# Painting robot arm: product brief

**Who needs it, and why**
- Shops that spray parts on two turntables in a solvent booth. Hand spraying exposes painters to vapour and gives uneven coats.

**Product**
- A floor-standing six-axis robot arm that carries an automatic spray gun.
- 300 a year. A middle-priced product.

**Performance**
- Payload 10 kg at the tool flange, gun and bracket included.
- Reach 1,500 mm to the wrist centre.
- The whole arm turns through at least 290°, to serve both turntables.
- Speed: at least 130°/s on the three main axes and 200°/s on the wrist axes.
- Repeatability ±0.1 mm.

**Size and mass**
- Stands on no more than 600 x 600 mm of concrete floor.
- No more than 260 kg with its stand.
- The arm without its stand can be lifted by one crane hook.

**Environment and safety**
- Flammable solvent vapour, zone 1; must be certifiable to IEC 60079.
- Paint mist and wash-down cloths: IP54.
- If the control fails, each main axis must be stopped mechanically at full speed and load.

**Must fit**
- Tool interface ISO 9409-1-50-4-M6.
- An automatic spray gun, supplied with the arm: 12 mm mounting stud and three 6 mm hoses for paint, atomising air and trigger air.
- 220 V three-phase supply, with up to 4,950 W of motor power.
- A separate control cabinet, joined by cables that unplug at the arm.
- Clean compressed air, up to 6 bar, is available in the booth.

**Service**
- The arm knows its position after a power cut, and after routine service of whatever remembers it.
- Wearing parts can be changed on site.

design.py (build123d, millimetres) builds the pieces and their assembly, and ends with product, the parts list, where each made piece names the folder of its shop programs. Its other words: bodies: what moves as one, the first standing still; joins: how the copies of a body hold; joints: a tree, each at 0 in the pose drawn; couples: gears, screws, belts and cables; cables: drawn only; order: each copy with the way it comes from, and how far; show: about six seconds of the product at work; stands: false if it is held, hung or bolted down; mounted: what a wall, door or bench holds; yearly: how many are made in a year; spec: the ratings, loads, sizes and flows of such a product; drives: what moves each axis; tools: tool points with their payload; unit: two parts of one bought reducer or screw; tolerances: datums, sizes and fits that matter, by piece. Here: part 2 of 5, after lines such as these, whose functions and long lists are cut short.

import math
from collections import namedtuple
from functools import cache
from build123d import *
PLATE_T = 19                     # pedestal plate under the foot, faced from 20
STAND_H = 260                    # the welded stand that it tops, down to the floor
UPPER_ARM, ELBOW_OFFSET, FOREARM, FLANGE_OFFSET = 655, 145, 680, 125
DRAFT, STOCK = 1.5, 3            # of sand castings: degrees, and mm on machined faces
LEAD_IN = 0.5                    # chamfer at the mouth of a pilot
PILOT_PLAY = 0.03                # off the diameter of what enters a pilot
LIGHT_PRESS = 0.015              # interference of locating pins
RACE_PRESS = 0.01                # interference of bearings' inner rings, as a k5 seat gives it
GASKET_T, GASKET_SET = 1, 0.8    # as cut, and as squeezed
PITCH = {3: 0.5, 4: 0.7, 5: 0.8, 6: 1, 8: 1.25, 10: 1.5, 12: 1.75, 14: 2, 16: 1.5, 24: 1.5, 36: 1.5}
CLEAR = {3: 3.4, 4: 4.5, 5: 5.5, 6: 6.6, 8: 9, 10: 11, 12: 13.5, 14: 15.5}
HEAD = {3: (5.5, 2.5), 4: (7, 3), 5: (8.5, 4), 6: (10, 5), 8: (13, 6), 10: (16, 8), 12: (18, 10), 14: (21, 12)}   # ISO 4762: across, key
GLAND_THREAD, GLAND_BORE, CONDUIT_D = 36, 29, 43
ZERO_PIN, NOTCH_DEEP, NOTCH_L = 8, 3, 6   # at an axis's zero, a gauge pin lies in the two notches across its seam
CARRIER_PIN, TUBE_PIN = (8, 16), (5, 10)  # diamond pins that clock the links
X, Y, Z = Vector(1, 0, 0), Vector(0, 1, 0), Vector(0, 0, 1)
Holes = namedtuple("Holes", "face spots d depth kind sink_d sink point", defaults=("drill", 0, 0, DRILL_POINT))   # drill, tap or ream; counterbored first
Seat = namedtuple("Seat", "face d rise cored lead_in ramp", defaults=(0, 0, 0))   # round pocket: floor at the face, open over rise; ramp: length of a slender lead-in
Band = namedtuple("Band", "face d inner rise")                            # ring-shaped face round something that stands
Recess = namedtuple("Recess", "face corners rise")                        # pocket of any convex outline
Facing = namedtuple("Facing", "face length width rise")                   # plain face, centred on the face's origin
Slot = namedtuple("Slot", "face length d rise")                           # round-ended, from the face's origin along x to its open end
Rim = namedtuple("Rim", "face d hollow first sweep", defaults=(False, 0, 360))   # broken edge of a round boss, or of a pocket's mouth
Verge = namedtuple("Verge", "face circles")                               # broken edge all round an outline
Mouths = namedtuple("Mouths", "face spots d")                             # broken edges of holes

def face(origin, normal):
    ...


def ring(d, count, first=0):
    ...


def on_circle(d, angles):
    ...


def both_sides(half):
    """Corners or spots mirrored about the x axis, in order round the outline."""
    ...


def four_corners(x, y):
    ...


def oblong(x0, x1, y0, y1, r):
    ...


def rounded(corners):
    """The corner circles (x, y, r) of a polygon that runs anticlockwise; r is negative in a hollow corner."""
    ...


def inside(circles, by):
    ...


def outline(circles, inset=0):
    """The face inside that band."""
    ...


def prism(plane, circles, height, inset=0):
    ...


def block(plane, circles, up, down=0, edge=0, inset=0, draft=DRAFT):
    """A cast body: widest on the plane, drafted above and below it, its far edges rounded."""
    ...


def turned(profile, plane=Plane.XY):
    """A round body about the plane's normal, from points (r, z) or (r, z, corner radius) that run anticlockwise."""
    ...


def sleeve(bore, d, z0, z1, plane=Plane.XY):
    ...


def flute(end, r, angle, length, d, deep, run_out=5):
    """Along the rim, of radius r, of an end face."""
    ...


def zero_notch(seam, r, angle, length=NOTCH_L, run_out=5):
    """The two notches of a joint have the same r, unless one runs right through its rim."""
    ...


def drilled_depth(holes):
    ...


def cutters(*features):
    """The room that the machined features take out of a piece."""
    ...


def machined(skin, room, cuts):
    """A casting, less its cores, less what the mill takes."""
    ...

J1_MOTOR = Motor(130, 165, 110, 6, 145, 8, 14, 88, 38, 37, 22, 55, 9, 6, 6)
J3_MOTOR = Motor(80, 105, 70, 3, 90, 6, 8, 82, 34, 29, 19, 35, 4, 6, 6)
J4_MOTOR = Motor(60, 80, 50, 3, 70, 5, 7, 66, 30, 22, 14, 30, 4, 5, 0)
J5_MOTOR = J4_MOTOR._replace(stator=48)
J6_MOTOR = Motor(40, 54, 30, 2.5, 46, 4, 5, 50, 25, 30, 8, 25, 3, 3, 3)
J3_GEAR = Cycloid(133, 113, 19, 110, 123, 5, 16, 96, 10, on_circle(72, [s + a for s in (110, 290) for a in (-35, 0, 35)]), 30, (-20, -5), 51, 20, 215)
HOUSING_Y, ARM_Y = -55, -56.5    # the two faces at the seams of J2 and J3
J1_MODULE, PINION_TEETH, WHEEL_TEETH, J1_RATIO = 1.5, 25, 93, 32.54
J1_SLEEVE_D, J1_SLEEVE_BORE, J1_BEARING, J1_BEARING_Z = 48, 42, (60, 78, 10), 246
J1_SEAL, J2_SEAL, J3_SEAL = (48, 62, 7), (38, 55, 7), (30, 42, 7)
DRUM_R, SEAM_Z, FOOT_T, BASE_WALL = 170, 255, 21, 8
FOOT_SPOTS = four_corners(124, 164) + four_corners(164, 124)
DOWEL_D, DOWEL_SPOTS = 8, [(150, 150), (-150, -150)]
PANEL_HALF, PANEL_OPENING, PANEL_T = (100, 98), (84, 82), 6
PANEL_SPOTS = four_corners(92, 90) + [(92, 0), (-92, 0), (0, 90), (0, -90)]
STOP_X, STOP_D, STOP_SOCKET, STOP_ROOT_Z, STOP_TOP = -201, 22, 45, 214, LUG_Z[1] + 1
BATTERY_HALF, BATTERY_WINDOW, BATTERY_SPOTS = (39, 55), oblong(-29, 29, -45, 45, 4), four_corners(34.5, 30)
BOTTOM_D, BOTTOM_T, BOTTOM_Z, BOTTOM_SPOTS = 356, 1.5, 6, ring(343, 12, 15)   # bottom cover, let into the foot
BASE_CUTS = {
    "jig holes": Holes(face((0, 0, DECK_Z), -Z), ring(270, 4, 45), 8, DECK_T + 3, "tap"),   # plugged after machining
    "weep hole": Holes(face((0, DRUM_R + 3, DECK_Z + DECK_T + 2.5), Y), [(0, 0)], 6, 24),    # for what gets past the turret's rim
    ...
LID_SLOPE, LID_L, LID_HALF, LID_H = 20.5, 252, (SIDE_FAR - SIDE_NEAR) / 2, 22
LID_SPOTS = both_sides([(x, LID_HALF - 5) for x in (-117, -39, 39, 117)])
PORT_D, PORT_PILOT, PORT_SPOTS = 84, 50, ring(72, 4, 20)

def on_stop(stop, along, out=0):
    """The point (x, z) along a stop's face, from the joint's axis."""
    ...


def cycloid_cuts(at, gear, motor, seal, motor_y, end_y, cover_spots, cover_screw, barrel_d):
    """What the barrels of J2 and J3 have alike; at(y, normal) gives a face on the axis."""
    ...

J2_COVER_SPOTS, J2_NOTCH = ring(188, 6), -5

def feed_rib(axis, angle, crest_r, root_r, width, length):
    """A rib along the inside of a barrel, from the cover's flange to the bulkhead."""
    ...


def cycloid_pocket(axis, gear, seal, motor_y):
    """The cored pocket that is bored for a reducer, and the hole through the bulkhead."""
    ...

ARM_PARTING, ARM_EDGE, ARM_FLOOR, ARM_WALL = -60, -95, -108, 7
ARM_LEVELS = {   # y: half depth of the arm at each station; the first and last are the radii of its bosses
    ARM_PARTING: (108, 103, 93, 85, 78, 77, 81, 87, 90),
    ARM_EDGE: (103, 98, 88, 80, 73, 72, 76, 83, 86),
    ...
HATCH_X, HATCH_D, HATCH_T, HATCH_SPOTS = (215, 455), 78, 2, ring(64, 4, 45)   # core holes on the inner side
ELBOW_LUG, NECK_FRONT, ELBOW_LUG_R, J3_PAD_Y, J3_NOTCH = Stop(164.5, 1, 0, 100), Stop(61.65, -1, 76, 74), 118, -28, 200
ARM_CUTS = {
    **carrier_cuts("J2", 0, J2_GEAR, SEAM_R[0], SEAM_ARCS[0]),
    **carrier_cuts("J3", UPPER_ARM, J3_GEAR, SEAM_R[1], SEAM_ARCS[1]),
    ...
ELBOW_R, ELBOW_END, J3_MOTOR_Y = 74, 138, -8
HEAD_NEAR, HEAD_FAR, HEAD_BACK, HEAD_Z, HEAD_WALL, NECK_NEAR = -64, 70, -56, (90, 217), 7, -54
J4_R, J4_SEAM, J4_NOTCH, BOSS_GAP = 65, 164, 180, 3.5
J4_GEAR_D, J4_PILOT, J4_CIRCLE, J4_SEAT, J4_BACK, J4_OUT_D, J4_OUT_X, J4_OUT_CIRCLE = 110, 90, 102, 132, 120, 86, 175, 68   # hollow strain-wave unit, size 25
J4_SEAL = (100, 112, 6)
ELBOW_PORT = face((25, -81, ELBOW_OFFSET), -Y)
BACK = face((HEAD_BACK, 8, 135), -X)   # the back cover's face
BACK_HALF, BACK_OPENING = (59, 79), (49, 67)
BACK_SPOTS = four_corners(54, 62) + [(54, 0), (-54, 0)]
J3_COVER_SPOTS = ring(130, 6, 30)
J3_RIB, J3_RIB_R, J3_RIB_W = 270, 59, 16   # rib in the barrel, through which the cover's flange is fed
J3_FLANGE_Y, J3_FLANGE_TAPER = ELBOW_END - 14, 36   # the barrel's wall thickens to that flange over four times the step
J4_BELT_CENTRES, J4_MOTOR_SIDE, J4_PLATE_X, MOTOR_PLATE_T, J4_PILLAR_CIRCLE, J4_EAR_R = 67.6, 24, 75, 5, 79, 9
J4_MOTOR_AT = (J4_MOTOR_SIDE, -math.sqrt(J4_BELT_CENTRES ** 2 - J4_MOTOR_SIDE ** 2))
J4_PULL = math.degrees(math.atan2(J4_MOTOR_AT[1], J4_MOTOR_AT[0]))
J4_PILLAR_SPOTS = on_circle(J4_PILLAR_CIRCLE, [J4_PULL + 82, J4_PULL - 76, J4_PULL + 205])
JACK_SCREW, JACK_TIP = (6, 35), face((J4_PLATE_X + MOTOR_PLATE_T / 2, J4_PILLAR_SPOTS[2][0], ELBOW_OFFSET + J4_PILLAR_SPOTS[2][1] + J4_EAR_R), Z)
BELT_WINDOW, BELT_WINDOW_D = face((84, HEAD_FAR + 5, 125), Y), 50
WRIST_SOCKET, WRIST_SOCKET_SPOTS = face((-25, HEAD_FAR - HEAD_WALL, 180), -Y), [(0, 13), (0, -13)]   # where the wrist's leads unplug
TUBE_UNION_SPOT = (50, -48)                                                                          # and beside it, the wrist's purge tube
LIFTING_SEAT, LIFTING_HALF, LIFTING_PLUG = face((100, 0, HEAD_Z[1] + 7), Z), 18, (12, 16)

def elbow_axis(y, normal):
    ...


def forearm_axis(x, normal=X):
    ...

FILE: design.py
ELBOW_CUTS = {
    **cycloid_cuts(elbow_axis, J3_GEAR, J3_MOTOR, J3_SEAL, J3_MOTOR_Y, ELBOW_END, J3_COVER_SPOTS, 4, 2 * ELBOW_R),
    "port face": Seat(ELBOW_PORT, 108, 5, 44),
    "port pilot": Seat(ELBOW_PORT.offset(-4), PORT_PILOT, 4, 44, LEAD_IN),
    "port screws": Holes(ELBOW_PORT, PORT_SPOTS, 4, 11, "tap"),
    "J4 seam face": Seat(forearm_axis(J4_SEAM), 2 * J4_R + 14, 6, J4_GEAR_D - 4),
    "J4 seam edge": Rim(forearm_axis(J4_SEAM), 2 * J4_R),
    "J4 seat": Seat(forearm_axis(J4_SEAT), J4_SEAL[1], J4_SEAM - J4_SEAT, J4_PILOT - 6, LEAD_IN),
    "J4 pilot": Seat(forearm_axis(J4_BACK - 10), J4_PILOT, J4_SEAT - J4_BACK + 10, J4_PILOT - 6, LEAD_IN),
    "J4 case screws": Holes(forearm_axis(J4_SEAT), ring(J4_CIRCLE, 12, 15), 4, 12, "tap"),
    "back face": Facing(BACK, 2 * BACK_HALF[0] + 40, 2 * BACK_HALF[1] + 9, 7),
    "back screws": Holes(BACK, BACK_SPOTS, 4, 8, "tap"),
    "room for the arm's boss": Band(elbow_axis(HOUSING_Y, -Y), 2 * (ARM_LEVELS[ARM_PARTING][-1] + BOSS_GAP), J3_GEAR.d, 29),
    "J3 notch": zero_notch(elbow_axis(HOUSING_Y, -Y), ELBOW_R, J3_NOTCH),
    "J4 notch": zero_notch(forearm_axis(J4_SEAM), J4_R, J4_NOTCH),
    "hatch face": Seat(BELT_WINDOW, HATCH_D + 12, 4),
    "hatch edge": Rim(BELT_WINDOW, HATCH_D + 3.5),
    "belt window": Seat(BELT_WINDOW.offset(-15), BELT_WINDOW_D, 15),
    "hatch screws": Holes(BELT_WINDOW, HATCH_SPOTS, 4, 6.5, "tap"),
    "socket screws": Holes(face(WRIST_SOCKET.origin + Y * (HEAD_WALL - 1), Y), [(u, -v) for u, v in (*WRIST_SOCKET_SPOTS, TUBE_UNION_SPOT)], CLEAR[4], HEAD_WALL + 1, "drill", 8, 2),
    "lifting seat": Seat(LIFTING_SEAT, 52, 4),
    "lifting seat edge": Verge(LIFTING_SEAT, rounded(oblong(-LIFTING_HALF, LIFTING_HALF, -LIFTING_HALF, LIFTING_HALF, 2))),
    "lifting thread": Holes(LIFTING_SEAT, [(0, 0)], LIFTING_PLUG[0], 22, "tap"),
    "jack thread": Holes(JACK_TIP.offset(JACK_SCREW[1] + 0.5), [(0, 0)], JACK_SCREW[0], 20, "tap"),
}


@cache
def elbow_skin():
    """Parted on the plane of the forearm, y = 0."""
    low, top = HEAD_Z
    back = HEAD_BACK - 5
    with BuildPart() as head:
        add(block(Plane.XZ, rounded([(back, low, 14), (J4_SEAM - 6, low - 5, 14), (J4_SEAM - 6, top - 6, 14), (112, top, 14), (back, top, 14)]), -HEAD_NEAR, HEAD_FAR, edge=11))
        add(turned([(0, back - 5), (120, back - 5), (120, 70), (J4_R - 1, J4_SEAM - 12), (0, J4_SEAM - 12)], forearm_axis(0)), mode=Mode.INTERSECT)
    with BuildPart() as skin:
        add(head.part)
        add(turned([(0, 112), (J4_R - 6, 112), (J4_R, 126, 10), (J4_R, J4_SEAM + 2.5), (0, J4_SEAM + 5)], forearm_axis(0)))
        add(block(Plane.XZ, rounded([(back + 0.5, 20, 12), (66, -39, 20), (141, 100, 12), (back + 0.5, 120, 12)]), -NECK_NEAR, HEAD_FAR - 1, edge=9))
        add(turned([(0, HOUSING_Y - STOCK), (ELBOW_R, HOUSING_Y - STOCK), (ELBOW_R + 1.5, 0), (ELBOW_R - 1.5, ELBOW_END + STOCK, 5), (0, ELBOW_END + STOCK)], elbow_axis(0, Y)))
        add(turned([(0, -26), (53, -26), (51, 2.5, 5), (0, 2.5)], ELBOW_PORT))
        add(block(Plane.XZ, rounded(oblong(88, 112, top - 12, top + 6, 5)), 52, 52, edge=3))
        add(block(Plane.XZ, rounded(oblong(132, 152, top - 24, top - 2, 5)), 24, 24, edge=3))
        add(block(face(LIFTING_SEAT.origin, -Y), rounded(oblong(-LIFTING_HALF, LIFTING_HALF, -16, 2.5, 3)), LIFTING_HALF, LIFTING_HALF, edge=2))
        add(turned([(0, -16), (HATCH_D / 2 + 3, -16), (HATCH_D / 2 + 1.5, 2.5, 2), (0, 2.5)], BELT_WINDOW))
        add(block(Plane.XZ, rounded(oblong(ELBOW_R - 16, ELBOW_R + 11, 0, 28, 9)), 0, ELBOW_END - 4, edge=4))   # rib along the barrel
        add(block(Plane.XZ, rounded([(*on_stop(ELBOW_LUG, ELBOW_LUG_R, 0.7), 4), (*on_stop(ELBOW_LUG, ELBOW_R - 8, 0.7), 4), (-50, 48, 4), (-104, 45, 4)]), 52, 6, edge=2))   # stop lug
    return skin.part


@cache
def elbow_room():
    """Rooms of the J3 and J4 motors, and the pockets of their reducers."""
    low, top = HEAD_Z
    wide, high = BACK_OPENING
    with BuildPart() as head:
        add(block(Plane.XZ, rounded(oblong(HEAD_BACK + 12, J4_BACK - 6, low + 8, top - 8, 8)), -HEAD_NEAR - HEAD_WALL, HEAD_FAR - HEAD_WALL, edge=6))
        add(block(Plane.XZ, rounded([(HEAD_BACK + 12, 20, 8), (60, -30, 12), (J4_BACK - 6, 66, 8), (J4_BACK - 6, 120, 8), (HEAD_BACK + 12, 120, 8)]), -NECK_NEAR - 7, HEAD_FAR - 8, edge=5))
        add(turned([(0, -60), (112, -60), (112, 66), (76, J4_BACK), (0, J4_BACK)], forearm_axis(0)) + sleeve(0, 220, -70, 70, face((30, 0, 10), Y)), mode=Mode.INTERSECT)
        add(sleeve(0, 2 * ELBOW_R + 1, HOUSING_Y, -13, elbow_axis(0, Y)), mode=Mode.SUBTRACT)
        add(block(Plane.XZ.offset(-NECK_NEAR), rounded([(*on_stop(NECK_FRONT, along, out), 3) for along, out in ((40, -4), (100, -4), (88, -14), (52, -14))]), 0, -NECK_NEAR), mode=Mode.SUBTRACT)   # backs the stop face
        add(turned([(0, -33), (13, -33, 4), (16, -10), (0, -10)], LIFTING_SEAT), mode=Mode.SUBTRACT)
        add(turned([(0, 19), (7, 19, 2), (9, 30), (0, 30)], JACK_TIP), mode=Mode.SUBTRACT)
    with BuildPart() as room:
        add(head.part)
        add(turned([(0, -14), (ELBOW_R - 6, -14, 4), (ELBOW_R - 8, J3_FLANGE_Y - J3_FLANGE_TAPER, 6), (57, J3_FLANGE_Y), (56, ELBOW_END + 25), (0, ELBOW_END + 25)], elbow_axis(0, Y)))
        add(sleeve(0, J3_MOTOR.corner - 2, -16, J3_MOTOR_Y + STOCK, elbow_axis(0, Y)), mode=Mode.SUBTRACT)
        add(feed_rib(elbow_axis(ELBOW_END - 10, -Y), J3_RIB, J3_RIB_R, ELBOW_R - 2, J3_RIB_W, ELBOW_END + 6), mode=Mode.SUBTRACT)
        add(cycloid_pocket(elbow_axis(0, Y), J3_GEAR, J3_SEAL, J3_MOTOR_Y))
        add(turned([(0, 100), (J4_PILOT / 2 - 3, 100), (J4_PILOT / 2 - 3, J4_SEAT + STOCK), (J4_GEAR_D / 2 - 2, J4_SEAT + STOCK), (J4_GEAR_D / 2 - 2, J4_SEAM + 25), (0, J4_SEAM + 27)], forearm_axis(0)))
        add(block(Plane.XZ, rounded(oblong(HEAD_BACK - 30, HEAD_BACK + 22, BACK.origin.Z - high - 1, BACK.origin.Z + high + 1, 6)), wide - BACK.origin.Y, wide + BACK.origin.Y, edge=4))
        add(turned([(0, -30), (23, -30), (21, 25), (0, 25)], ELBOW_PORT))
    return room.part


def make_elbow_housing():
    return machined(elbow_skin(), elbow_room(), ELBOW_CUTS)


# ---------------------------------------------------------------- fork and wrist body
TUBE_X, TUBE_D, TUBE_BORE, TUBE_FLANGE_T = (187, 467), 102, 88, 10
TUBE_SPOTS, TUBE_PIN_SPOTS, TUBE_SPIGOT = ring(115, 12, 15), ring(115, 1), 94
FORK_ROOT, FORK_HALF, SLOT_X, SLOT_HALF = TUBE_X[1] - FOREARM, 47, -80, 33.5
BELT_Y, CABLE_Y = -68, 50        # the faces of the two cheeks
BELT_SIDE, CABLE_SIDE = face((0, BELT_Y, 0), -Y), face((0, CABLE_Y, 0), Y)
BELT_CHEEK_R, CABLE_CHEEK_R = 54, 45


def keyhole(r, half, tail_x, tail_half, knee_x=-130, blend=10):
    """Outline of a cheek: round about J5, straight back to the knee, then narrowing to its tail."""
    hollow_x = -math.sqrt((r + blend + 0.05) ** 2 - (half + blend) ** 2)
    tail = rounded([(hollow_x, half, 0), (knee_x, half, 40), (tail_x, tail_half, 7), (tail_x, -tail_half, 7), (knee_x, -half, 40), (hollow_x, -half, 0)])[1:-1]
    return [(0, 0, r), (hollow_x, half + blend, -blend), *tail, (hollow_x, -half - blend, -blend)]


BELT_CHEEK, CABLE_CHEEK = keyhole(BELT_CHEEK_R, FORK_HALF, -197, 33), keyhole(CABLE_CHEEK_R, FORK_HALF - 6, -197, 33)
BELT_SPOTS = both_sides([(-190, 27), (-84, 42), *on_circle(2 * BELT_CHEEK_R - 9, [105, 35])])
CABLE_SPOTS = both_sides([(-190, 27), (-84, 36.5), *on_circle(2 * CABLE_CHEEK_R - 9, [55])])
J5_GEAR_D, J5_PILOT, J5_CIRCLE, J5_SEAT, J5_OUT_D, J5_OUT_CIRCLE, J5_SPIGOT = 90, 72, 81, -48, 54, 36, 22   # full-length strain-wave unit, size 20
J5_SEAL, J5_BEARING, J5_BEARING_Y = (54, 72, 7), (50, 65, 7), 37
J5_MOTOR_X, J5_PLATE_Y = -121.2, -52
J5_PLATE = [(-167, -29, 5), (-150, -33, 5), (-72, -33, 5), (-72, 33, 5), (-150, 33, 5), (-167, 29, 5)]
J5_PLATE_SPOTS = both_sides([(-160, 21), (-80, 25)])
LEAD_CLIP_X, LEAD_CLIP_REACH = -196, 27   # grips the wrist's leads in the fork's root
J5_NOTCH, J5_NOTCH_R, J6_NOTCH, J6_NOTCH_R = 90, 41, 0, 36.5
FORK_CUTS = {
    "root face": Seat(face((FORK_ROOT, 0, 0), -X), 2 * J4_R + 6, 6, 76),
    "root pilot": Seat(face((FORK_ROOT + 4.5, 0, 0), -X), TUBE_SPIGOT, 4.5, 76, LEAD_IN),
    "root screws": Holes(face((FORK_ROOT, 0, 0), -X), TUBE_SPOTS, 5, 13, "tap"),
    "belt face": Facing(face((-72, BELT_Y, 0), -Y), 274, 2 * BELT_CHEEK_R + 8, 6),
    "plate pocket": Recess(face((0, J5_PLATE_Y, 0), -Y), [(x + math.copysign(2.5, x - J5_MOTOR_X), y + math.copysign(0.7, y), 6) for x, y, _ in J5_PLATE], J5_PLATE_Y - BELT_Y),
    "plate screws": Holes(face((0, J5_PLATE_Y, 0), -Y), J5_PLATE_SPOTS, 4, 11, "tap"),
    "J5 seat": Seat(face((0, J5_SEAT, 0), -Y), J5_GEAR_D + 1, J5_SEAT - BELT_Y, J5_PILOT - 6),
    "J5 pilot": Seat(face((0, 2 - SLOT_HALF, 0), -Y), J5_PILOT, 2 - SLOT_HALF - J5_SEAT, J5_PILOT - 6, LEAD_IN),
    "J5 case screws": Holes(face((0, J5_SEAT, 0), -Y), ring(J5_CIRCLE, 8), 4, 9.2, "tap"),
    "belt cover screws": Holes(BELT_SIDE, BELT_SPOTS, 3, 9, "tap"),
    "bearing seat": Seat(face((0, CABLE_Y + 1, 0), -Y), J5_BEARING[1], CABLE_Y + 2 - SLOT_HALF, J5_BEARING[1] - 6),
    "cable face": Facing(face((-72, CABLE_Y, 0), Y), 252, 2 * FORK_HALF + 8, 9),
    "bearing lead-in": Seat(face((0, SLOT_HALF - 1, 0), Y), J5_BEARING[1] - 0.5, CABLE_Y - SLOT_HALF + 1, J5_BEARING[1] - 6, 1.25),
    "clip screw": Holes(face((LEAD_CLIP_X, 0, 0), -X), [(-LEAD_CLIP_REACH, 0)], 5, 9, "tap", 15, 3),
    "root pin": Holes(face((FORK_ROOT, 0, 0), -X), TUBE_PIN_SPOTS, TUBE_PIN[0], TUBE_PIN[1] / 2, "ream"),
    "J5 notch": zero_notch(CABLE_SIDE, J5_NOTCH_R, J5_NOTCH, CABLE_Y - SLOT_HALF + 0.5, 9),
    "hose clip hole": Holes(face((-172, (SLOT_HALF + CABLE_Y) / 2, 38), Z), [(0, 0)], 5, 9, "tap"),
    "cable cover screws": Holes(CABLE_SIDE, CABLE_SPOTS, 3, 9, "tap"),
}


@cache
def fork_skin():
    """Parted on the plane of J4 and J5, z = 0."""
    with BuildPart() as skin:
        for cheek, y0, y1 in ((keyhole(BELT_CHEEK_R, FORK_HALF, -204, 31.5), BELT_Y - 4, -SLOT_HALF), (keyhole(CABLE_CHEEK_R, FORK_HALF - 6, -204, 32.2), SLOT_HALF, CABLE_Y + 4)):
            plan = [(-202, y0, 3), (70, y0, 3), (70, y1, 3), (-202, y1, 3)]
            add(prism(face((0, y1 + 1, 0), -Y), cheek, y1 - y0 + 2) & block(Plane.XY, rounded(plan), 60, 60))
        root = [(-203, -FORK_HALF + 14, 4), (-130, -FORK_HALF, 40), (SLOT_X + 5, -FORK_HALF, 0), (SLOT_X + 5, FORK_HALF, 0), (-130, FORK_HALF, 40), (-203, FORK_HALF - 14, 4)]
        add(prism(face((0, 40, 0), -Y), rounded(root), 80) & block(Plane.XY, rounded(oblong(-210, SLOT_X, -50, 39, 9)), FORK_HALF - 0.2, FORK_HALF - 0.2, edge=5))
        neck = turned([(0, FORK_ROOT - 5), (J4_R - 0.5, FORK_ROOT - 5), (J4_R - 0.5, FORK_ROOT + 13, 2), (54, FORK_ROOT + 15, 5), (42, -140), (0, -140)], face((0, 0, 0), X))
        add(neck & block(Plane.XY, rounded(oblong(FORK_ROOT - 4, 0, -70, 70, 3)), 70, 70))
    return skin.part


@cache
def fork_room():
    """The room of the J5 motor, open to both cheeks and to the tube."""
    with BuildPart() as room:
        add(block(Plane.XY, rounded(oblong(J5_MOTOR_X - 33, J5_MOTOR_X + 34, BELT_Y - 25, CABLE_Y + 25, 5)), 32, 32, edge=3))
        add(block(Plane.XY, rounded(oblong(-160, SLOT_X - 7, -38, 30, 8)), FORK_HALF - 11, FORK_HALF - 11, edge=4))
        add(turned([(0, FORK_ROOT - 30), (39, FORK_ROOT - 28), (39, -175), (34, -150), (0, -150)], face((0, 0, 0), X)))
        add(block(Plane.XY, rounded(oblong(LEAD_CLIP_X - 2, LEAD_CLIP_X + 16, -44, 6.5 - LEAD_CLIP_REACH, 3)), 6.5, 6.5, edge=2), mode=Mode.SUBTRACT)   # the lead clip's boss
        add(block(Plane.XY, rounded(oblong(-184, -150, 20, CABLE_Y + 24, 5)), 22, 22, edge=3))
        add(block(Plane.XY, rounded(oblong(-166, -20, BELT_Y - 24, J5_PLATE_Y - 2.5, 4)), 29, 29, edge=3))
        add(turned([(0, BELT_Y - 28), (J5_GEAR_D / 2 - 2, BELT_Y - 26), (J5_GEAR_D / 2 - 2, J5_SEAT - 2.5), (J5_PILOT / 2 - 3, J5_SEAT - 2.5), (J5_PILOT / 2 - 3, 0), (J5_BEARING[1] / 2 - 3, 1),
                    (J5_BEARING[1] / 2 - 3, CABLE_Y + 24), (0, CABLE_Y + 25)], face((0, 0, 0), Y)))
    return room.part


def make_fork():
    return machined(fork_skin(), fork_room(), FORK_CUTS)


WRIST_TAIL, WRIST_HALF, WRIST_DEEP, WRIST_WALL, NOSE_R, NOSE_END, NOSE_FLUTES = -60, 31, 38, 9, 36, 112, 8
J6_SEAT, J6_ADAPTER_T, J6_GEAR_D, J6_GEAR_L, J6_CIRCLE, J6_OUT_X, J6_OUT_CIRCLE = 70, 6, 62, 22, 56, 100.5, 22   # flat strain-wave unit, size 17
J6_SEAL, JOURNAL_D = (42, 62, 7), 51
J6_SPOTS = ring(J6_CIRCLE, 8, 22.5)
# Twelve M4 at 5.5 kN, on a hard steel ring that puts 100 MPa on the casting, hold J5's output to 178 N m by friction: over its 73 peak and its brake's 120.
J5_OUT_SPOTS, J5_RING, J5_WEB = ring(J5_OUT_CIRCLE, 12), (27, 43.5, 1.5), face((0, 4.5 - WRIST_HALF, 0), Y)
WRIST_CUTS = {
    "output face": Seat(face((0, -WRIST_HALF, 0), -Y), 66, 4),
    "output pilot": Seat(face((0, WRIST_WALL + 1 - WRIST_HALF, 0), -Y), J5_SPIGOT, WRIST_WALL + 1, 0, LEAD_IN),
    "journal face": Seat(face((0, WRIST_HALF, 0), Y), 66, 4, JOURNAL_D - 6),
    "journal bore": Seat(face((0, 20, 0), Y), JOURNAL_D, WRIST_HALF - 20, JOURNAL_D - 6, LEAD_IN),
    "ring seat": Seat(J5_WEB, J5_RING[1] + 0.5, 6, J5_SPIGOT),
    "output screws": Holes(J5_WEB, J5_OUT_SPOTS, CLEAR[4], 6),
    "nose face": Seat(face((NOSE_END, 0, 0), X), 2 * NOSE_R + 6, 5, J6_GEAR_D - 5),
    "J6 bore": Seat(face((J6_SEAT, 0, 0), X), J6_GEAR_D, NOSE_END - J6_SEAT, 38, LEAD_IN),
    "J6 screws": Holes(face((J6_SEAT, 0, 0), X), J6_SPOTS, 3, 9, "tap"),
    "J5 notch": zero_notch(face((0, WRIST_HALF, 0), Y), J5_NOTCH_R, J5_NOTCH, NOTCH_L + 3),
    "J6 notch": zero_notch(face((NOSE_END, 0, 0), X), J6_NOTCH_R, J6_NOTCH),
    **{f"nose flute {k + 1}": flute(face((NOSE_END, 0, 0), X), NOSE_R, (k + 0.5) * 360 / NOSE_FLUTES, 14, 7, 1.5) for k in range(NOSE_FLUTES)},
}


@cache
def wrist_skin():
    """Parted on the plane square to J5, y = 0."""
    side = both_sides([(WRIST_TAIL, WRIST_DEEP, 5), (-30, WRIST_DEEP, 30), (0, WRIST_DEEP + 4, 40), (38, WRIST_DEEP - 3, 20), (62, WRIST_DEEP - 3, 5)])
    with BuildPart() as skin:
        add(block(Plane.XZ, rounded(side), WRIST_HALF - 1, WRIST_HALF - 1, edge=3))
        add(block(Plane.XZ, rounded(oblong(54, 88, -WRIST_DEEP - 1, WRIST_DEEP + 1, 9)), WRIST_HALF + 0.5, WRIST_HALF + 0.5, edge=7))
        add(turned([(0, -WRIST_HALF - 2), (30, -WRIST_HALF - 2), (32, -25), (32, 25), (30, WRIST_HALF + 2), (0, WRIST_HALF + 2)], face((0, 0, 0), Y)))
        add(turned([(0, 57), (29, 57), (NOSE_R, 67), (NOSE_R, NOSE_END + 2), (0, NOSE_END + 3.5)], face((0, 0, 0), X)))
    return skin.part


@cache
def wrist_room():
    """The tunnel of the J6 motor and the way for its leads."""
    with BuildPart() as room:
        add(block(Plane.XZ, rounded(both_sides([(WRIST_TAIL + 6, WRIST_DEEP - 6, 6), (40, WRIST_DEEP - 8, 6), (52, 22.5, 5), (J6_SEAT + 12, 22.5, 6)])), WRIST_HALF - WRIST_WALL, WRIST_HALF - WRIST_WALL, edge=4.5))
        add(turned([(0, J6_SEAT + 2.5), (J6_GEAR_D / 2 - 2.5, J6_SEAT + 2.5), (J6_GEAR_D / 2 - 2.5, NOSE_END + 30), (0, NOSE_END + 31)], face((0, 0, 0), X)))
        add(turned([(0, 15), (JOURNAL_D / 2 - 2, 15), (JOURNAL_D / 2 - 3, WRIST_HALF + 22), (0, WRIST_HALF + 22)], face((0, 0, 0), Y)))
    return room.part


def make_wrist_body():
    return machined(wrist_skin(), wrist_room(), WRIST_CUTS)


# ---------------------------------------------------------------- cast covers
# Each stands on its joint face, z = 0: a flange, then tiers (outline, height, edge radius); its screws sit in spot faces.
Cover = namedtuple("Cover", "rim flange tiers wall spots screw slope", defaults=(None,))


def disc(r):
    return [(0, 0, r)]


LID_COVER = Cover(rounded(oblong(-LID_L / 2, LID_L / 2, -LID_HALF, LID_HALF, 8)), 6, [(rounded(oblong(-LID_L / 2 + 4, LID_L / 2 - 4, -LID_HALF + 10, LID_HALF - 10, 14)), LID_H, 9)], 4, LID_SPOTS, 4)
BACK_COVER = Cover(rounded(oblong(-BACK_HALF[0], BACK_HALF[0], -BACK_HALF[1], BACK_HALF[1], 10)), 6, [(rounded(oblong(-49, 49, -74, 74, 14)), 24, 9)], 4, BACK_SPOTS, 4)
BELT_COVER = Cover(BELT_CHEEK, 5, [(keyhole(42, 36.5, -192, 20, blend=6), 13, 4), (keyhole(33, 29, -189, 15, blend=6), 21, 4)], 4, BELT_SPOTS, 3, (-138, 9))
CABLE_COVER = Cover(CABLE_CHEEK, 5, [(keyhole(35, 31, -186, 20, blend=6), 27, 5)], 3.5, CABLE_SPOTS, 3)
# Round covers: outside profile (r, z) from the rim to the crown.
RoundCover = namedtuple("RoundCover", "flange profile wall spots screw")
J2_COVER = RoundCover(7, [(100, 0), (99.5, 7), (88.5, 7), (87.5, 31, 5), (56, 44, 8), (52, 64, 8)], 4, J2_COVER_SPOTS, 5)
J3_COVER = RoundCover(6, [(70.5, 0), (70, 6), (59.5, 6), (57, 12, 5)], 4, J3_COVER_SPOTS, 4)

def cover_cuts(cover):
    return {"screws": Holes(Plane.XY.offset(cover.flange - 1), cover.spots, CLEAR[cover.screw], cover.flange, "drill", HEAD[cover.screw][0] + 1, 2)}


def cover_hollow(cover, wall=None):
    wall = cover.wall if wall is None else wall
    if isinstance(cover, RoundCover):
        crown = [(r - wall, z - wall, *corner) for r, z, *corner in cover.profile[3:]]
        mouth = [(cover.profile[2][0] - wall + 0.5, -STOCK - 1)]
        return turned([(0, -STOCK - 1), *mouth, *crown, (0, crown[-1][1])])
    with BuildPart() as hollow:
        for circles, height, edge in cover.tiers:
            add(block(Plane.XY.offset(-STOCK - 1), circles, height - wall + STOCK + 1, edge=max(edge - wall, 2), inset=wall - 0.2))
        if cover.slope:
            split(bisect_by=sloping(cover, wall), keep=Keep.BOTTOM)
    return hollow.part


def sloping(cover, below=0):
    return Plane(Pos(cover.slope[0], 0, cover.tiers[-1][1] - below) * Rot(0, -cover.slope[1], 0))


def cover_casting(cover):
    with BuildPart() as casting:
        if isinstance(cover, RoundCover):
            add(turned([(0, -2), (cover.profile[0][0] - 0.1, -2), *cover.profile, (0, cover.profile[-1][1])]))
        else:
            add(block(Plane.XY, cover.rim, cover.flange, 2))
            for circles, height, edge in cover.tiers:
                add(block(Plane.XY.offset(1), circles, height - 1, edge=edge))
            if cover.slope:
                split(bisect_by=sloping(cover), keep=Keep.BOTTOM)
        add(cover_hollow(cover), mode=Mode.SUBTRACT)
    return casting.part


def cover_piece(cover):
    with BuildPart() as piece:
        add(cover_casting(cover))
        split(bisect_by=Plane.XY)
        add(cutters(*cover_cuts(cover).values()), mode=Mode.SUBTRACT)
    return piece.part


def make_turret_lid():
    return cover_piece(LID_COVER)


def make_shoulder_cover():
    return cover_piece(J2_COVER)


def make_elbow_cover():
    return cover_piece(J3_COVER)


def make_back_cover():
    return cover_piece(BACK_COVER)


def make_belt_cover():
    return cover_piece(BELT_COVER)


def make_cable_cover():
    return cover_piece(CABLE_COVER)


# ---------------------------------------------------------------- turned pieces
# Each is a profile (r, z) that runs anticlockwise, and the holes drilled after turning.
Turned = namedtuple("Turned", "profile holes", defaults=({},))
FIT = PILOT_PLAY / 2
O_GROOVE = (2.7, 1.6)   # for a 2 mm cord


def across(z, normal=Z):
    return face((0, 0, z), normal)


def chamfered(*points):
    """A profile whose corners (r, z, chamfer) are broken."""
    out = []
    for before, (r, z, *size), after in zip(points[-1:] + points[:-1], points, points[1:] + points[:1]):
        ends = [Vector(r, z) + (Vector(*p[:2]) - Vector(r, z)).normalized() * size[0] for p in (before, after)] if size else [Vector(r, z)]
        out += [(round(p.X, 4), round(p.Y, 4)) for p in ends]
    return out


def grooved(r, z):
    width, depth = O_GROOVE
    return [(r, z - width / 2), (r - depth, z - width / 2), (r - depth, z + width / 2), (r, z + width / 2)]


def tip_r(teeth):
    return J1_MODULE * (teeth + 2) / 2


TUBE_L, WHEEL_Z, WHEEL_T, WHEEL_SPOTS, PINION_L, PINION_FACE = TUBE_X[1] - TUBE_X[0], 228, 16, ring(80, 6), 46.5, 26
HUB_T, HUB_SKIRT, HUB_SPIGOT, J4_SLEEVE_D, J4_SLEEVE_BORE, J4_SLEEVE_SPOTS = TUBE_X[0] - J4_OUT_X, 18, 4, 27, 23, ring(38, 3)
TOOL_D, TOOL_L, TOOL_PILOT, TOOL_SPOTS, TOOL_PIN = 63, FLANGE_OFFSET - J6_OUT_X, 31.5, ring(50, 4, 45), (0, 25)   # ISO 9409-1-50-4-M6
TOOL_COLLAR = TOOL_L - 6          # behind it the flange is as wide as the nose
PORT_T, ADAPTER_T, BAR_SPOTS, JOURNAL_BORE, JOURNAL_PRESS = 9, 10, [(8, 0), (-8, 0)], 44, 0.07   # the J5 output screws pass through the journal
BAR_T, BAR_ROOT = 16, ADAPTER_T - 2   # the gun bracket sits in a slot of its adapter
J1_SLEEVE_L, J1_SLEEVE_GROOVE, J4_SLEEVE_L, TUBE_SPIGOT_L, TOOL_RECESS = 154, 9, 107, 4, 10
JOURNAL_R = (J5_BEARING[0] + RACE_PRESS) / 2
JOURNAL_ENDS, JOURNAL_SEAT, CIRCLIP_GROOVE = (-8, 18), J5_BEARING_Y - WRIST_HALF, (48.8, 1.6)   # snap ring SW 50, which has no lugs
CIRCLIP_Z = JOURNAL_SEAT + J5_BEARING[2]

J1_SLEEVE = Turned(chamfered((J1_SLEEVE_BORE / 2, -5, 1), (38, -5, 0.5), (38, 0), (J1_SLEEVE_D / 2 - FIT, 0), *grooved(J1_SLEEVE_D / 2 - FIT, J1_SLEEVE_GROOVE),
                             (J1_SLEEVE_D / 2 - FIT, J1_SLEEVE_L - 4), (J1_SLEEVE_D / 2 - 1.75, J1_SLEEVE_L), (J1_SLEEVE_BORE / 2, J1_SLEEVE_L, 0.8)),
                   {"screws": Holes(across(-5, -Z), BASE_CUTS["sleeve screws"].spots, CLEAR[5], 6)})
J1_WHEEL = Turned(chamfered((J1_BEARING[0] / 2, 0, 0.5), (tip_r(WHEEL_TEETH), 0), (tip_r(WHEEL_TEETH), WHEEL_T), (33, WHEEL_T), (33, J1_BEARING_Z - WHEEL_Z), (J1_BEARING[0] / 2, J1_BEARING_Z - WHEEL_Z, 0.5)),
                  {"screws": Holes(across(WHEEL_T - 5.5), WHEEL_SPOTS, CLEAR[5], 12, "drill", 9.5, 5.5)})
J1_PINION = Turned(chamfered((J1_MOTOR.shaft / 2, 0, 0.5), (16, 0, 0.5), (16, PINION_L - PINION_FACE), (tip_r(PINION_TEETH), PINION_L - PINION_FACE), (tip_r(PINION_TEETH), PINION_L),
                             (J1_MOTOR.shaft / 2, PINION_L, 0.5)))
STOP_L = STOP_TOP - STOP_ROOT_Z + drilled_depth(BASE_CUTS["stop socket"])
STOP_PIN = Turned(chamfered((0, 0), ((STOP_D + LIGHT_PRESS) / 2, 0, 1), ((STOP_D + LIGHT_PRESS) / 2, STOP_L, 1), (0, STOP_L)),
                  {"puller thread": Holes(across(STOP_L), [(0, 0)], 8, 12, "tap")})
CONDUIT_FLANGE = Turned(chamfered((GLAND_THREAD / 2, -3.5), (PORT_PILOT / 2 - FIT, -3.5, 0.5), (PORT_PILOT / 2 - FIT, 0), (PORT_D / 2, 0), (PORT_D / 2, PORT_T - 2, 1), (30, PORT_T - 2), (30, PORT_T, 0.5),
                                  (GLAND_THREAD / 2, PORT_T)),
                        {"screws": Holes(across(3), PORT_SPOTS, CLEAR[4], 4, "drill", 7.5, PORT_T - 5)})
J4_HUB = Turned(chamfered((J4_SLEEVE_D / 2, 0), (J4_OUT_D / 2, 0), (J4_OUT_D / 2, -HUB_SKIRT, 0.5), (J4_SEAL[0] / 2, -HUB_SKIRT, 1), (J4_SEAL[0] / 2, J4_SEAM + 1 - J4_OUT_X), (J4_R, J4_SEAM + 1 - J4_OUT_X, 0.5),
                          (J4_R, HUB_T), (TUBE_BORE / 2 - FIT, HUB_T), (TUBE_BORE / 2 - FIT, HUB_T + HUB_SPIGOT, 0.5), (J4_SLEEVE_D / 2, HUB_T + HUB_SPIGOT, 0.5)),
                {"output screws": Holes(across(HUB_T + HUB_SPIGOT), ring(J4_OUT_CIRCLE, 8, 22.5), CLEAR[5], 17),
                 "tube screws": Holes(across(HUB_T), TUBE_SPOTS, 5, 13, "tap"),
                 "sleeve screws": Holes(across(HUB_T + HUB_SPIGOT), J4_SLEEVE_SPOTS, 3, 9, "tap"),
                 "pin": Holes(across(HUB_T), TUBE_PIN_SPOTS, TUBE_PIN[0], TUBE_PIN[1] / 2, "ream"),
                 "J4 notch": zero_notch(across(J4_SEAM + 1 - J4_OUT_X, -Z), J4_R, J4_NOTCH)})
J4_SLEEVE = Turned(chamfered((J4_SLEEVE_BORE / 2, -J4_SLEEVE_L, 0.5), (J4_SLEEVE_D / 2 - 0.1, -J4_SLEEVE_L, 0.5), (J4_SLEEVE_D / 2 - 0.1, 0), (23, 0), (23, 3), (J4_SLEEVE_BORE / 2, 3, 1)),
                   {"screws": Holes(across(3), J4_SLEEVE_SPOTS, CLEAR[3], 4)})
TUBE = Turned(chamfered((TUBE_BORE / 2, 0, 0.5), (J4_R, 0), (J4_R, TUBE_FLANGE_T, 1), (TUBE_D / 2, TUBE_FLANGE_T, 1), (TUBE_D / 2, TUBE_L - TUBE_FLANGE_T, 1), (J4_R - 0.5, TUBE_L - TUBE_FLANGE_T, 1),
                        (J4_R - 0.5, TUBE_L), (TUBE_SPIGOT / 2 - FIT, TUBE_L), (TUBE_SPIGOT / 2 - FIT, TUBE_L + TUBE_SPIGOT_L, 0.5), (TUBE_BORE / 2 - 1, TUBE_L + TUBE_SPIGOT_L), (TUBE_BORE / 2 - 1, 7), (TUBE_BORE / 2, 6)),
              {"hub screws": Holes(across(0, -Z), TUBE_SPOTS, CLEAR[5], TUBE_FLANGE_T + 1), "fork screws": Holes(across(TUBE_L), TUBE_SPOTS, CLEAR[5], TUBE_FLANGE_T + 1),
               **{name: Holes(end, TUBE_PIN_SPOTS, TUBE_PIN[0], TUBE_PIN[1] / 2 + 0.5, "ream") for name, end in (("hub pin", across(0, -Z)), ("fork pin", across(TUBE_L)))}})
JOURNAL = Turned(chamfered((JOURNAL_BORE / 2, JOURNAL_ENDS[0], 1), ((JOURNAL_D + JOURNAL_PRESS) / 2, JOURNAL_ENDS[0], 0.5), ((JOURNAL_D + JOURNAL_PRESS) / 2, 0), (27.5, 0), (27.5, JOURNAL_SEAT),
                           (JOURNAL_R, JOURNAL_SEAT), (JOURNAL_R, CIRCLIP_Z), (CIRCLIP_GROOVE[0] / 2, CIRCLIP_Z), (CIRCLIP_GROOVE[0] / 2, CIRCLIP_Z + CIRCLIP_GROOVE[1]),
                           (JOURNAL_R, CIRCLIP_Z + CIRCLIP_GROOVE[1]), (JOURNAL_R, JOURNAL_ENDS[1], 0.5), (JOURNAL_BORE / 2, JOURNAL_ENDS[1], 1)))
J6_ADAPTER = Turned(chamfered((J6_MOTOR.pilot / 2, 0, 0.5), (J6_GEAR_D / 2 - FIT, 0, 0.5), (J6_GEAR_D / 2 - FIT, J6_ADAPTER_T), (J6_MOTOR.pilot / 2, J6_ADAPTER_T)),
                    {"case screws": Holes(across(J6_ADAPTER_T), J6_SPOTS, CLEAR[3], 7), "motor screws": Holes(across(J6_ADAPTER_T), ring(J6_MOTOR.circle, 4, 45), 4, 8, "tap")})
TOOL_FLANGE = Turned(chamfered((0, -3), (8 - FIT, -3, 0.5), (8 - FIT, 0), (J6_SEAL[0] / 2, 0, 1), (J6_SEAL[0] / 2, TOOL_L - 12), (NOSE_R, TOOL_L - 12, 0.5), (NOSE_R, TOOL_COLLAR, 0.5),
                               (TOOL_D / 2, TOOL_COLLAR), (TOOL_D / 2, TOOL_L, 0.5), (TOOL_PILOT / 2, TOOL_L, 0.5), (TOOL_PILOT / 2, TOOL_L - TOOL_RECESS), (0, TOOL_L - TOOL_RECESS)),
                     {"output screws": Holes(across(TOOL_L - TOOL_RECESS), ring(J6_OUT_CIRCLE, 6), CLEAR[4], 15.5), "tool screws": Holes(across(TOOL_L), TOOL_SPOTS, 6, 14, "tap"),
                      "pin": Holes(across(TOOL_L), [TOOL_PIN], 6, 6, "ream"), "room for the draw bolt": Holes(across(-3, -Z), [(0, 0)], 8, 3.5),
                      "J6 notch": zero_notch(across(TOOL_COLLAR), J6_NOTCH_R, J6_NOTCH, NOTCH_L + 0.5)})
GUN_ADAPTER = Turned(chamfered((0, -4), (TOOL_PILOT / 2 - FIT, -4, 0.5), (TOOL_PILOT / 2 - FIT, 0), (TOOL_D / 2, 0, 0.5), (TOOL_D / 2, ADAPTER_T, 0.5), (0, ADAPTER_T)),
                     {"tool screws": Holes(across(0, -Z), TOOL_SPOTS, CLEAR[6], 11), "bar screws": Holes(across(3, -Z), BAR_SPOTS, CLEAR[5], 8, "drill", 9.5, 7),
                      "pin": Holes(across(0, -Z), [(TOOL_PIN[0], -TOOL_PIN[1])], 6, 6.5, "ream"),
                      "slot": Slot(face((-TOOL_D / 2, 0, BAR_ROOT), Z), TOOL_D + 8, BAR_T + 0.05, ADAPTER_T - BAR_ROOT + 0.5)})
BACKLASH, KEYWAY_DEPTH = 0.06, 0.47   # of each J1 gear; of a keyway, as a share of the key's width


def turned_piece(piece):
    with BuildPart() as part:
        add(turned(piece.profile))
        if piece.holes:
            add(cutters(*piece.holes.values()), mode=Mode.SUBTRACT)
    return part.part


def toothed(teeth, z0, z1, first=0):
    """The ring of tooth gaps of a 20 degree involute gear; first: where a gap's middle lies."""
    pitch_r, pressure = J1_MODULE * teeth / 2, math.radians(20)
    base_r, root_r, out_r = pitch_r * math.cos(pressure), pitch_r - 1.25 * J1_MODULE, tip_r(teeth) + 0.3
    roll = lambda r: math.tan(a := math.acos(min(base_r / r, 1))) - a
    half = lambda r: math.degrees(math.pi / teeth / 2 + BACKLASH / 2 / pitch_r + roll(r) - roll(pitch_r))
    start = max(base_r, root_r + 0.3)
    flank = [Vector(r, 0, z0).rotate(Axis.Z, half(r)) for r in (start + (out_r - start) * k / 5 for k in range(6))]
    foot = Vector(root_r, 0, z0).rotate(Axis.Z, 0.8 * half(start))
    side = [Edge.make_line(foot, flank[0]), Edge.make_spline(flank)]
    ends = [Edge.make_line(p, (p.X, -p.Y, z0)) for p in (foot, flank[-1])]
    gap = Solid.extrude(Face(Wire([*side, *ends, *(e.mirror(Plane.XZ) for e in side)])), Z * (z1 - z0))
    return [Rot(0, 0, first + 360 * k / teeth) * gap for k in range(teeth)]


def key(d, width, z0, z1, play=0):
    """A DIN 6885 key on +x of a shaft; with play, its keyway."""
    return prism(Plane.XY.offset(z0), rounded(oblong(d / 2 - width / 2, d / 2 + KEYWAY_DEPTH * width - 0.3 * (not play), -width / 2 + 0.01 * (not play), width / 2 - 0.01 * (not play), 0)), z1 - z0)


def make_j1_centre_gear():
    with BuildPart() as gear:
        add(turned_piece(J1_WHEEL))
        add(toothed(WHEEL_TEETH, 0, WHEEL_T, 180 / WHEEL_TEETH), mode=Mode.SUBTRACT)
    return gear.part


def make_j1_pinion():
    with BuildPart() as gear:
        add(turned_piece(J1_PINION))
        add(toothed(PINION_TEETH, PINION_L - PINION_FACE, PINION_L, 180 / PINION_TEETH), mode=Mode.SUBTRACT)
        add(key(J1_MOTOR.shaft, J1_MOTOR.key, 0, PINION_L, play=1), mode=Mode.SUBTRACT)
    return gear.part


def make_j1_sleeve():
    return turned_piece(J1_SLEEVE)


def make_j1_stop_pin():
    return turned_piece(STOP_PIN)


def make_conduit_flange():
    return turned_piece(CONDUIT_FLANGE)


def make_j4_hub():
    return turned_piece(J4_HUB)


def make_j4_sleeve():
    return turned_piece(J4_SLEEVE)


def make_forearm_tube():
    return turned_piece(TUBE)


def make_j5_journal():
    return turned_piece(JOURNAL)


def make_j6_motor_flange():
    return turned_piece(J6_ADAPTER)


def make_tool_flange():
    return turned_piece(TOOL_FLANGE)


def make_gun_adapter():
    return turned_piece(GUN_ADAPTER)


# ---------------------------------------------------------------- pieces cut from sheet and plate
# An outline, windows (both as corner circles), a thickness, and the holes drilled and edges broken after cutting.
Flat = namedtuple("Flat", "rim windows t holes", defaults=({},))


def round_holes(spots, d):
    return [[(x, y, d / 2)] for x, y in spots]


def slots(spots, d, travel, angle=0):
    (dx, dy), = on_circle(travel, [angle])
    return [[(x - dx, y - dy, d / 2), (x + dx, y + dy, d / 2)] for x, y in spots]


def shifted(spots, dx, dy):
    return [(x + dx, y + dy, *r) for x, y, *r in spots]


PEDESTAL_HALF, WINDOW_R, COLUMN_D, COLUMN_WALL, GUSSETS, GUSSET_T = 186, 110, 273, 8, 4, 12
STAND_WINDOW = disc(WINDOW_R)
FLOOR_R, FLOOR_T, ANCHOR_D, ANCHOR_SPOTS = 260, 20, 18, ring(460, 8, 22.5)
COLUMN_L = STAND_H - PLATE_T - FLOOR_T
PEDESTAL_RIM = rounded(oblong(-PEDESTAL_HALF, PEDESTAL_HALF, -PEDESTAL_HALF, PEDESTAL_HALF, 30))
PEDESTAL = Flat(PEDESTAL_RIM, [STAND_WINDOW], PLATE_T,
                {"screws": Holes(across(PLATE_T), FOOT_SPOTS, 12, PLATE_T + 4, "tap"), "dowels": Holes(across(PLATE_T), [(x, -y) for x, y in DOWEL_SPOTS], DOWEL_D, 12, "ream"),
                 "upper edge": Verge(across(PLATE_T), PEDESTAL_RIM), "lower edge": Verge(across(0, -Z), PEDESTAL_RIM),
                 "window edge": Rim(across(0, -Z), 2 * WINDOW_R, True), "screw mouths": Mouths(across(0, -Z), FOOT_SPOTS, 12),
                 "jig holes": Holes(across(PLATE_T - 6), four_corners(120, 120), CLEAR[6], PLATE_T, "drill", 14, 6)})
FLOOR_PLATE = Flat(disc(FLOOR_R), [STAND_WINDOW, *round_holes(ANCHOR_SPOTS, ANCHOR_D)], FLOOR_T,
                   {"upper edge": Rim(across(FLOOR_T), 2 * FLOOR_R), "anchor mouths": Mouths(across(FLOOR_T), ANCHOR_SPOTS, ANCHOR_D),
                    "jig holes": Holes(across(FLOOR_T), ring(400, 4, 45), CLEAR[6], FLOOR_T + 1)})
GUSSET = Flat(rounded([(COLUMN_D / 2 + 10, 0, 0), (FLOOR_R - 50, 0, 0), (PEDESTAL_HALF - 10, COLUMN_L, 0), (COLUMN_D / 2 + 10, COLUMN_L, 0), (COLUMN_D / 2, COLUMN_L - 10, 0), (COLUMN_D / 2, 10, 0)]), [], GUSSET_T)
SOCKET_X, SOCKET_WINDOW, SOCKET_SPOTS = (-58, 10), (35, 82), four_corners(16, 51.5)   # size 16B rectangular plugs, 58 over their levers
BOARD_HALF, BOARD_T, BOARD_SPOTS, BOARD_LIFT, BOARD_PLUG = (26, 42), 1.6, four_corners(22, 38), 10, (0, -36)
CELL_SPOTS, CELL_PEGS = [(10.5, 25), (-10.5, 25)], [(6, -2.75), (-6, -49.23)]   # holders of two AA cells
BATTERY_RIM, BATTERY_LID_T = rounded([(x, y, 6) for x, y in four_corners(*BATTERY_HALF)]), 5
FITTINGS_X, EARTH_AT = 68, (-24, -70)
INTERLOCK_AT, VENT_AT, SWITCH_AT, PURGE_AT, GREASE_AT = [(FITTINGS_X, y) for y in (-68, -31, 8, 39, 68)]
UNION_THREAD, UNION_DEEP, VENT_THREAD, PURGE_TUBE_D, GREASE_TUBE_D = 16, 18, 24, 6, 8
CONNECTOR_PLATE = Flat(rounded(oblong(-PANEL_HALF[0], PANEL_HALF[0], -PANEL_HALF[1], PANEL_HALF[1], 8)),
                       [rounded(oblong(x - SOCKET_WINDOW[0] / 2, x + SOCKET_WINDOW[0] / 2, -SOCKET_WINDOW[1] / 2, SOCKET_WINDOW[1] / 2, 2)) for x in SOCKET_X], PANEL_T,
                       {"screws": Holes(across(PANEL_T), PANEL_SPOTS, CLEAR[5], PANEL_T + 1),
                        "sockets": Holes(across(PANEL_T), [s for x in SOCKET_X for s in shifted(SOCKET_SPOTS, x, 0)], 4, PANEL_T + 2, "tap"),
                        "fittings": Holes(across(PANEL_T), [PURGE_AT, GREASE_AT, SWITCH_AT, INTERLOCK_AT], UNION_THREAD, PANEL_T + 3, "tap"),
                        "vent": Holes(across(PANEL_T), [VENT_AT], VENT_THREAD, PANEL_T + 3, "tap"), "earth": Holes(across(PANEL_T), [EARTH_AT], 5, PANEL_T + 2, "tap")})
BATTERY_LID = Flat(BATTERY_RIM, [], BATTERY_LID_T, {"screws": Holes(across(BATTERY_LID_T), BATTERY_SPOTS, CLEAR[4], BATTERY_LID_T + 1),
                                                    "pillars": Holes(across(BATTERY_LID_T), BOARD_SPOTS, 3, BATTERY_LID_T + 2, "tap")})
BOTTOM_COVER = Flat(disc(BOTTOM_D / 2), round_holes(BOTTOM_SPOTS, CLEAR[4]), BOTTOM_T)
HATCH = Flat(disc(HATCH_D / 2), round_holes(HATCH_SPOTS, CLEAR[4]), HATCH_T)
J4_PLATE = Flat([(*J4_PILLAR_SPOTS[1], 8), *shifted([(-24, -24, 6), (24, -24, 6), (24, 24, 6)], *J4_MOTOR_AT), (*J4_PILLAR_SPOTS[0], J4_EAR_R), (0, 0, -13), (*J4_PILLAR_SPOTS[2], J4_EAR_R)],
                [[(*J4_MOTOR_AT, J4_MOTOR.pilot / 2 + 0.15)], *slots(J4_PILLAR_SPOTS, CLEAR[5], 3, J4_PULL)], MOTOR_PLATE_T,
                {"motor screws": Holes(across(MOTOR_PLATE_T), shifted(ring(J4_MOTOR.circle, 4, 45), *J4_MOTOR_AT), 5, 7, "tap")})
J5_MOTOR_PLATE = Flat(rounded(J5_PLATE), [[(J5_MOTOR_X, 0, J5_MOTOR.pilot / 2 + 0.15)], *slots(J5_PLATE_SPOTS, CLEAR[4], 3)], MOTOR_PLATE_T,
                      {"motor screws": Holes(across(MOTOR_PLATE_T), shifted(ring(J5_MOTOR.circle, 4, 45), J5_MOTOR_X, 0), 5, 7, "tap")})
J5_PRESSURE_RING = Flat(disc(J5_RING[1] / 2), [*round_holes(J5_OUT_SPOTS, CLEAR[4]), disc(J5_RING[0] / 2)], J5_RING[2])


def gasket_of(cover):
    if isinstance(cover, RoundCover):
        rim, window = disc(cover.profile[0][0]), disc(cover.profile[2][0] - 2)
    else:
        rim, window = cover.rim, inside(cover.tiers[0][0], 2)
    return Flat(rim, [window, *round_holes(cover.spots, CLEAR[cover.screw])], GASKET_T)


PANEL_GASKET = Flat(CONNECTOR_PLATE.rim, [rounded(oblong(-PANEL_OPENING[0], PANEL_OPENING[0], -PANEL_OPENING[1], PANEL_OPENING[1], 12)), *round_holes(PANEL_SPOTS, CLEAR[5])], GASKET_T)
BOTTOM_GASKET = Flat(BOTTOM_COVER.rim, [disc(DRUM_R - 5), *BOTTOM_COVER.windows], GASKET_T)
HATCH_GASKET = Flat(HATCH.rim, [disc(25), *HATCH.windows], GASKET_T)
BATTERY_GASKET = Flat(BATTERY_RIM, [rounded(BATTERY_WINDOW), *round_holes(BATTERY_SPOTS, CLEAR[4])], GASKET_T)
LID_GASKET, SHOULDER_GASKET, ELBOW_GASKET, BACK_GASKET, BELT_GASKET, CABLE_GASKET = map(gasket_of, (LID_COVER, J2_COVER, J3_COVER, BACK_COVER, BELT_COVER, CABLE_COVER))


def flat_piece(flat):
    region = lambda circles: Face(Wire.make_circle(circles[0][2], across(0).shift_origin((*circles[0][:2], 0)))) if len(circles) == 1 else outline(circles)
    with BuildPart() as piece:
        with BuildSketch():
            add(region(flat.rim))
            for window in flat.windows:
                add(region(window), mode=Mode.SUBTRACT)
        extrude(amount=flat.t)
        if flat.holes:
            add(cutters(*flat.holes.values()), mode=Mode.SUBTRACT)
    return piece.part


def make_pedestal_plate():
    return flat_piece(PEDESTAL)


def make_floor_plate():
    return flat_piece(FLOOR_PLATE)


def make_stand_column():
    return sleeve(COLUMN_D - 2 * COLUMN_WALL, COLUMN_D, 0, COLUMN_L)


def make_stand_gusset():
    return flat_piece(GUSSET)


def make_j5_pressure_ring():
    return flat_piece(J5_PRESSURE_RING)


def make_connector_plate():
    return flat_piece(CONNECTOR_PLATE)


def make_battery_lid():
    return flat_piece(BATTERY_LID)


def make_battery_gasket():
    return flat_piece(BATTERY_GASKET)


def make_bottom_cover():
    return flat_piece(BOTTOM_COVER)


def make_arm_hatch():
    return flat_piece(HATCH)


def make_j4_motor_plate():
    return flat_piece(J4_PLATE)


def make_j5_motor_plate():
    return flat_piece(J5_MOTOR_PLATE)


def make_panel_gasket():
    return flat_piece(PANEL_GASKET)


def make_bottom_gasket():
    return flat_piece(BOTTOM_GASKET)


def make_hatch_gasket():
    return flat_piece(HATCH_GASKET)


def make_lid_gasket():
    return flat_piece(LID_GASKET)


def make_shoulder_gasket():
    return flat_piece(SHOULDER_GASKET)


def make_elbow_gasket():
    return flat_piece(ELBOW_GASKET)


def make_back_gasket():
    return flat_piece(BACK_GASKET)


def make_belt_gasket():
    return flat_piece(BELT_GASKET)


def make_cable_gasket():
    return flat_piece(CABLE_GASKET)


def make_battery_board():
    """Two backup cells for the six absolute encoders: one keeps the counts while the other is changed."""
    pegs = [peg for spot in CELL_SPOTS for peg in shifted(CELL_PEGS, *spot)]
    return flat_piece(Flat(rounded(oblong(-BOARD_HALF[0], BOARD_HALF[0], -BOARD_HALF[1], BOARD_HALF[1], 0)), round_holes(BOARD_SPOTS, 3.2) + round_holes(pegs, 2.64), BOARD_T))


SADDLE_T, SADDLE_W, SADDLE_R, SADDLE_RISE, SADDLE_TOE, SADDLE_BEND = 2, 14, CONDUIT_D / 2 + 0.5, 46, 42, 2


def make_conduit_saddle():
    """A strap over the conduit, with a foot on each side."""
    leg, bend = SADDLE_R + SADDLE_T / 2, SADDLE_BEND + SADDLE_T / 2
    with BuildPart() as saddle:
        with BuildSketch(Plane.YZ):
            with BuildLine():
                foot = FilletPolyline((SADDLE_TOE, SADDLE_T / 2), (leg, SADDLE_T / 2), (leg, SADDLE_RISE), radius=bend)
                mirror(foot, Plane.YZ)
                CenterArc((0, SADDLE_RISE), leg, 0, 180)
            trace(line_width=SADDLE_T)
        extrude(amount=SADDLE_W / 2, both=True)
        add(cutters(Holes(across(SADDLE_T), ARM_CUTS["saddle screws"].spots, CLEAR[5], SADDLE_T + 1)), mode=Mode.SUBTRACT)
    return saddle.part


# ---------------------------------------------------------------- gun bracket
BAR_HALF, BAR_CRANK, BAR_REACH, GUN_STUD, GUN_SIDE, GUN_RISE, SLIT = 17, 84, 131, 12, 110, 32, 2
BAR = [(BAR_ROOT, BAR_HALF, 0), (BAR_ROOT, -BAR_HALF, 0), (BAR_CRANK - BAR_HALF, -BAR_HALF, 6), (BAR_CRANK - BAR_HALF, -BAR_REACH, 1), (BAR_CRANK + BAR_HALF, -BAR_REACH, 1), (BAR_CRANK + BAR_HALF, BAR_HALF, 8)]
BAR_HOLES = {
    "stud": Holes(across(BAR_T / 2), [(BAR_CRANK, -GUN_SIDE)], GUN_STUD, BAR_T + 1, "ream"),
    "spare": Holes(across(BAR_T / 2), [(BAR_CRANK, 20 - GUN_SIDE), (BAR_CRANK, 42 - GUN_SIDE)], 6.6, BAR_T + 1),
    "adapter screws": Holes(face((BAR_ROOT, 0, 0), -X), BAR_SPOTS, 5, 17, "tap"),
    "hose clip holes": Holes(face((BAR_CRANK - BAR_HALF, 14 - GUN_SIDE, 0), -X), [(0, 0), (14, 0)], 5, 8, "tap"),
    "clamp clearance": Holes(face((BAR_CRANK - BAR_HALF + 6, -GUN_SIDE - 13, 0), -X), [(0, 0)], CLEAR[5], BAR_HALF - 6, "drill", 9.5, 6),
    "clamp thread": Holes(face((BAR_CRANK + SLIT / 2, -GUN_SIDE - 13, 0), -X), [(0, 0)], 5, BAR_HALF + 1, "tap"),
}


def make_gun_bracket():
    with BuildPart() as bar:
        add(prism(across(-BAR_T / 2), rounded(BAR), BAR_T))
        add(cutters(*BAR_HOLES.values()), mode=Mode.SUBTRACT)
        with Locations((BAR_CRANK, -(BAR_REACH + GUN_SIDE) / 2 - 1, 0)):
            Box(SLIT, BAR_REACH - GUN_SIDE + 2, BAR_T, mode=Mode.SUBTRACT)
    return bar.part


# ---------------------------------------------------------------- bought pieces
def female(face_, spots, d, depth):
    """Tapped holes of a bought unit: their rooms, and their entries for the product."""
    ends = [(face_.from_local_coords((*s, 0)), face_.from_local_coords((*s, -depth))) for s in spots]
    return ([face_.location * Pos(*s) * sleeve(0, d, -depth, 0) for s in spots],
            [{"male": False, "d": d, "pitch": PITCH[d], "from": list(a), "to": list(b)} for a, b in ends])


def male(d, z0, z1):
    return [{"male": True, "d": d, "pitch": PITCH[d], "from": [0, 0, z0], "to": [0, 0, z1]}]


def unit(body, *rooms):
    with BuildPart() as piece:
        add(body)
        if rooms:
            add(list(rooms), mode=Mode.SUBTRACT)
    return piece.part


def hexagon(across_flats, z0, z1):
    return prism(across(z0), [(x, y, 0) for x, y in ring(across_flats / math.cos(math.pi / 6), 6)], z1 - z0)


def brick(x0, x1, y0, y1, z0, z1, r=0):
    return prism(across(z0), rounded(oblong(x0, x1, y0, y1, r)), z1 - z0)


@cache
def make_cap_screw(d, length):
    head, socket = HEAD[d]
    return unit(turned(chamfered((0, -length), (d / 2, -length, 0.1 * d), (d / 2, 0), (head / 2, 0), (head / 2, d, 0.09 * d), (0, d))), hexagon(socket, 0.45 * d, d))
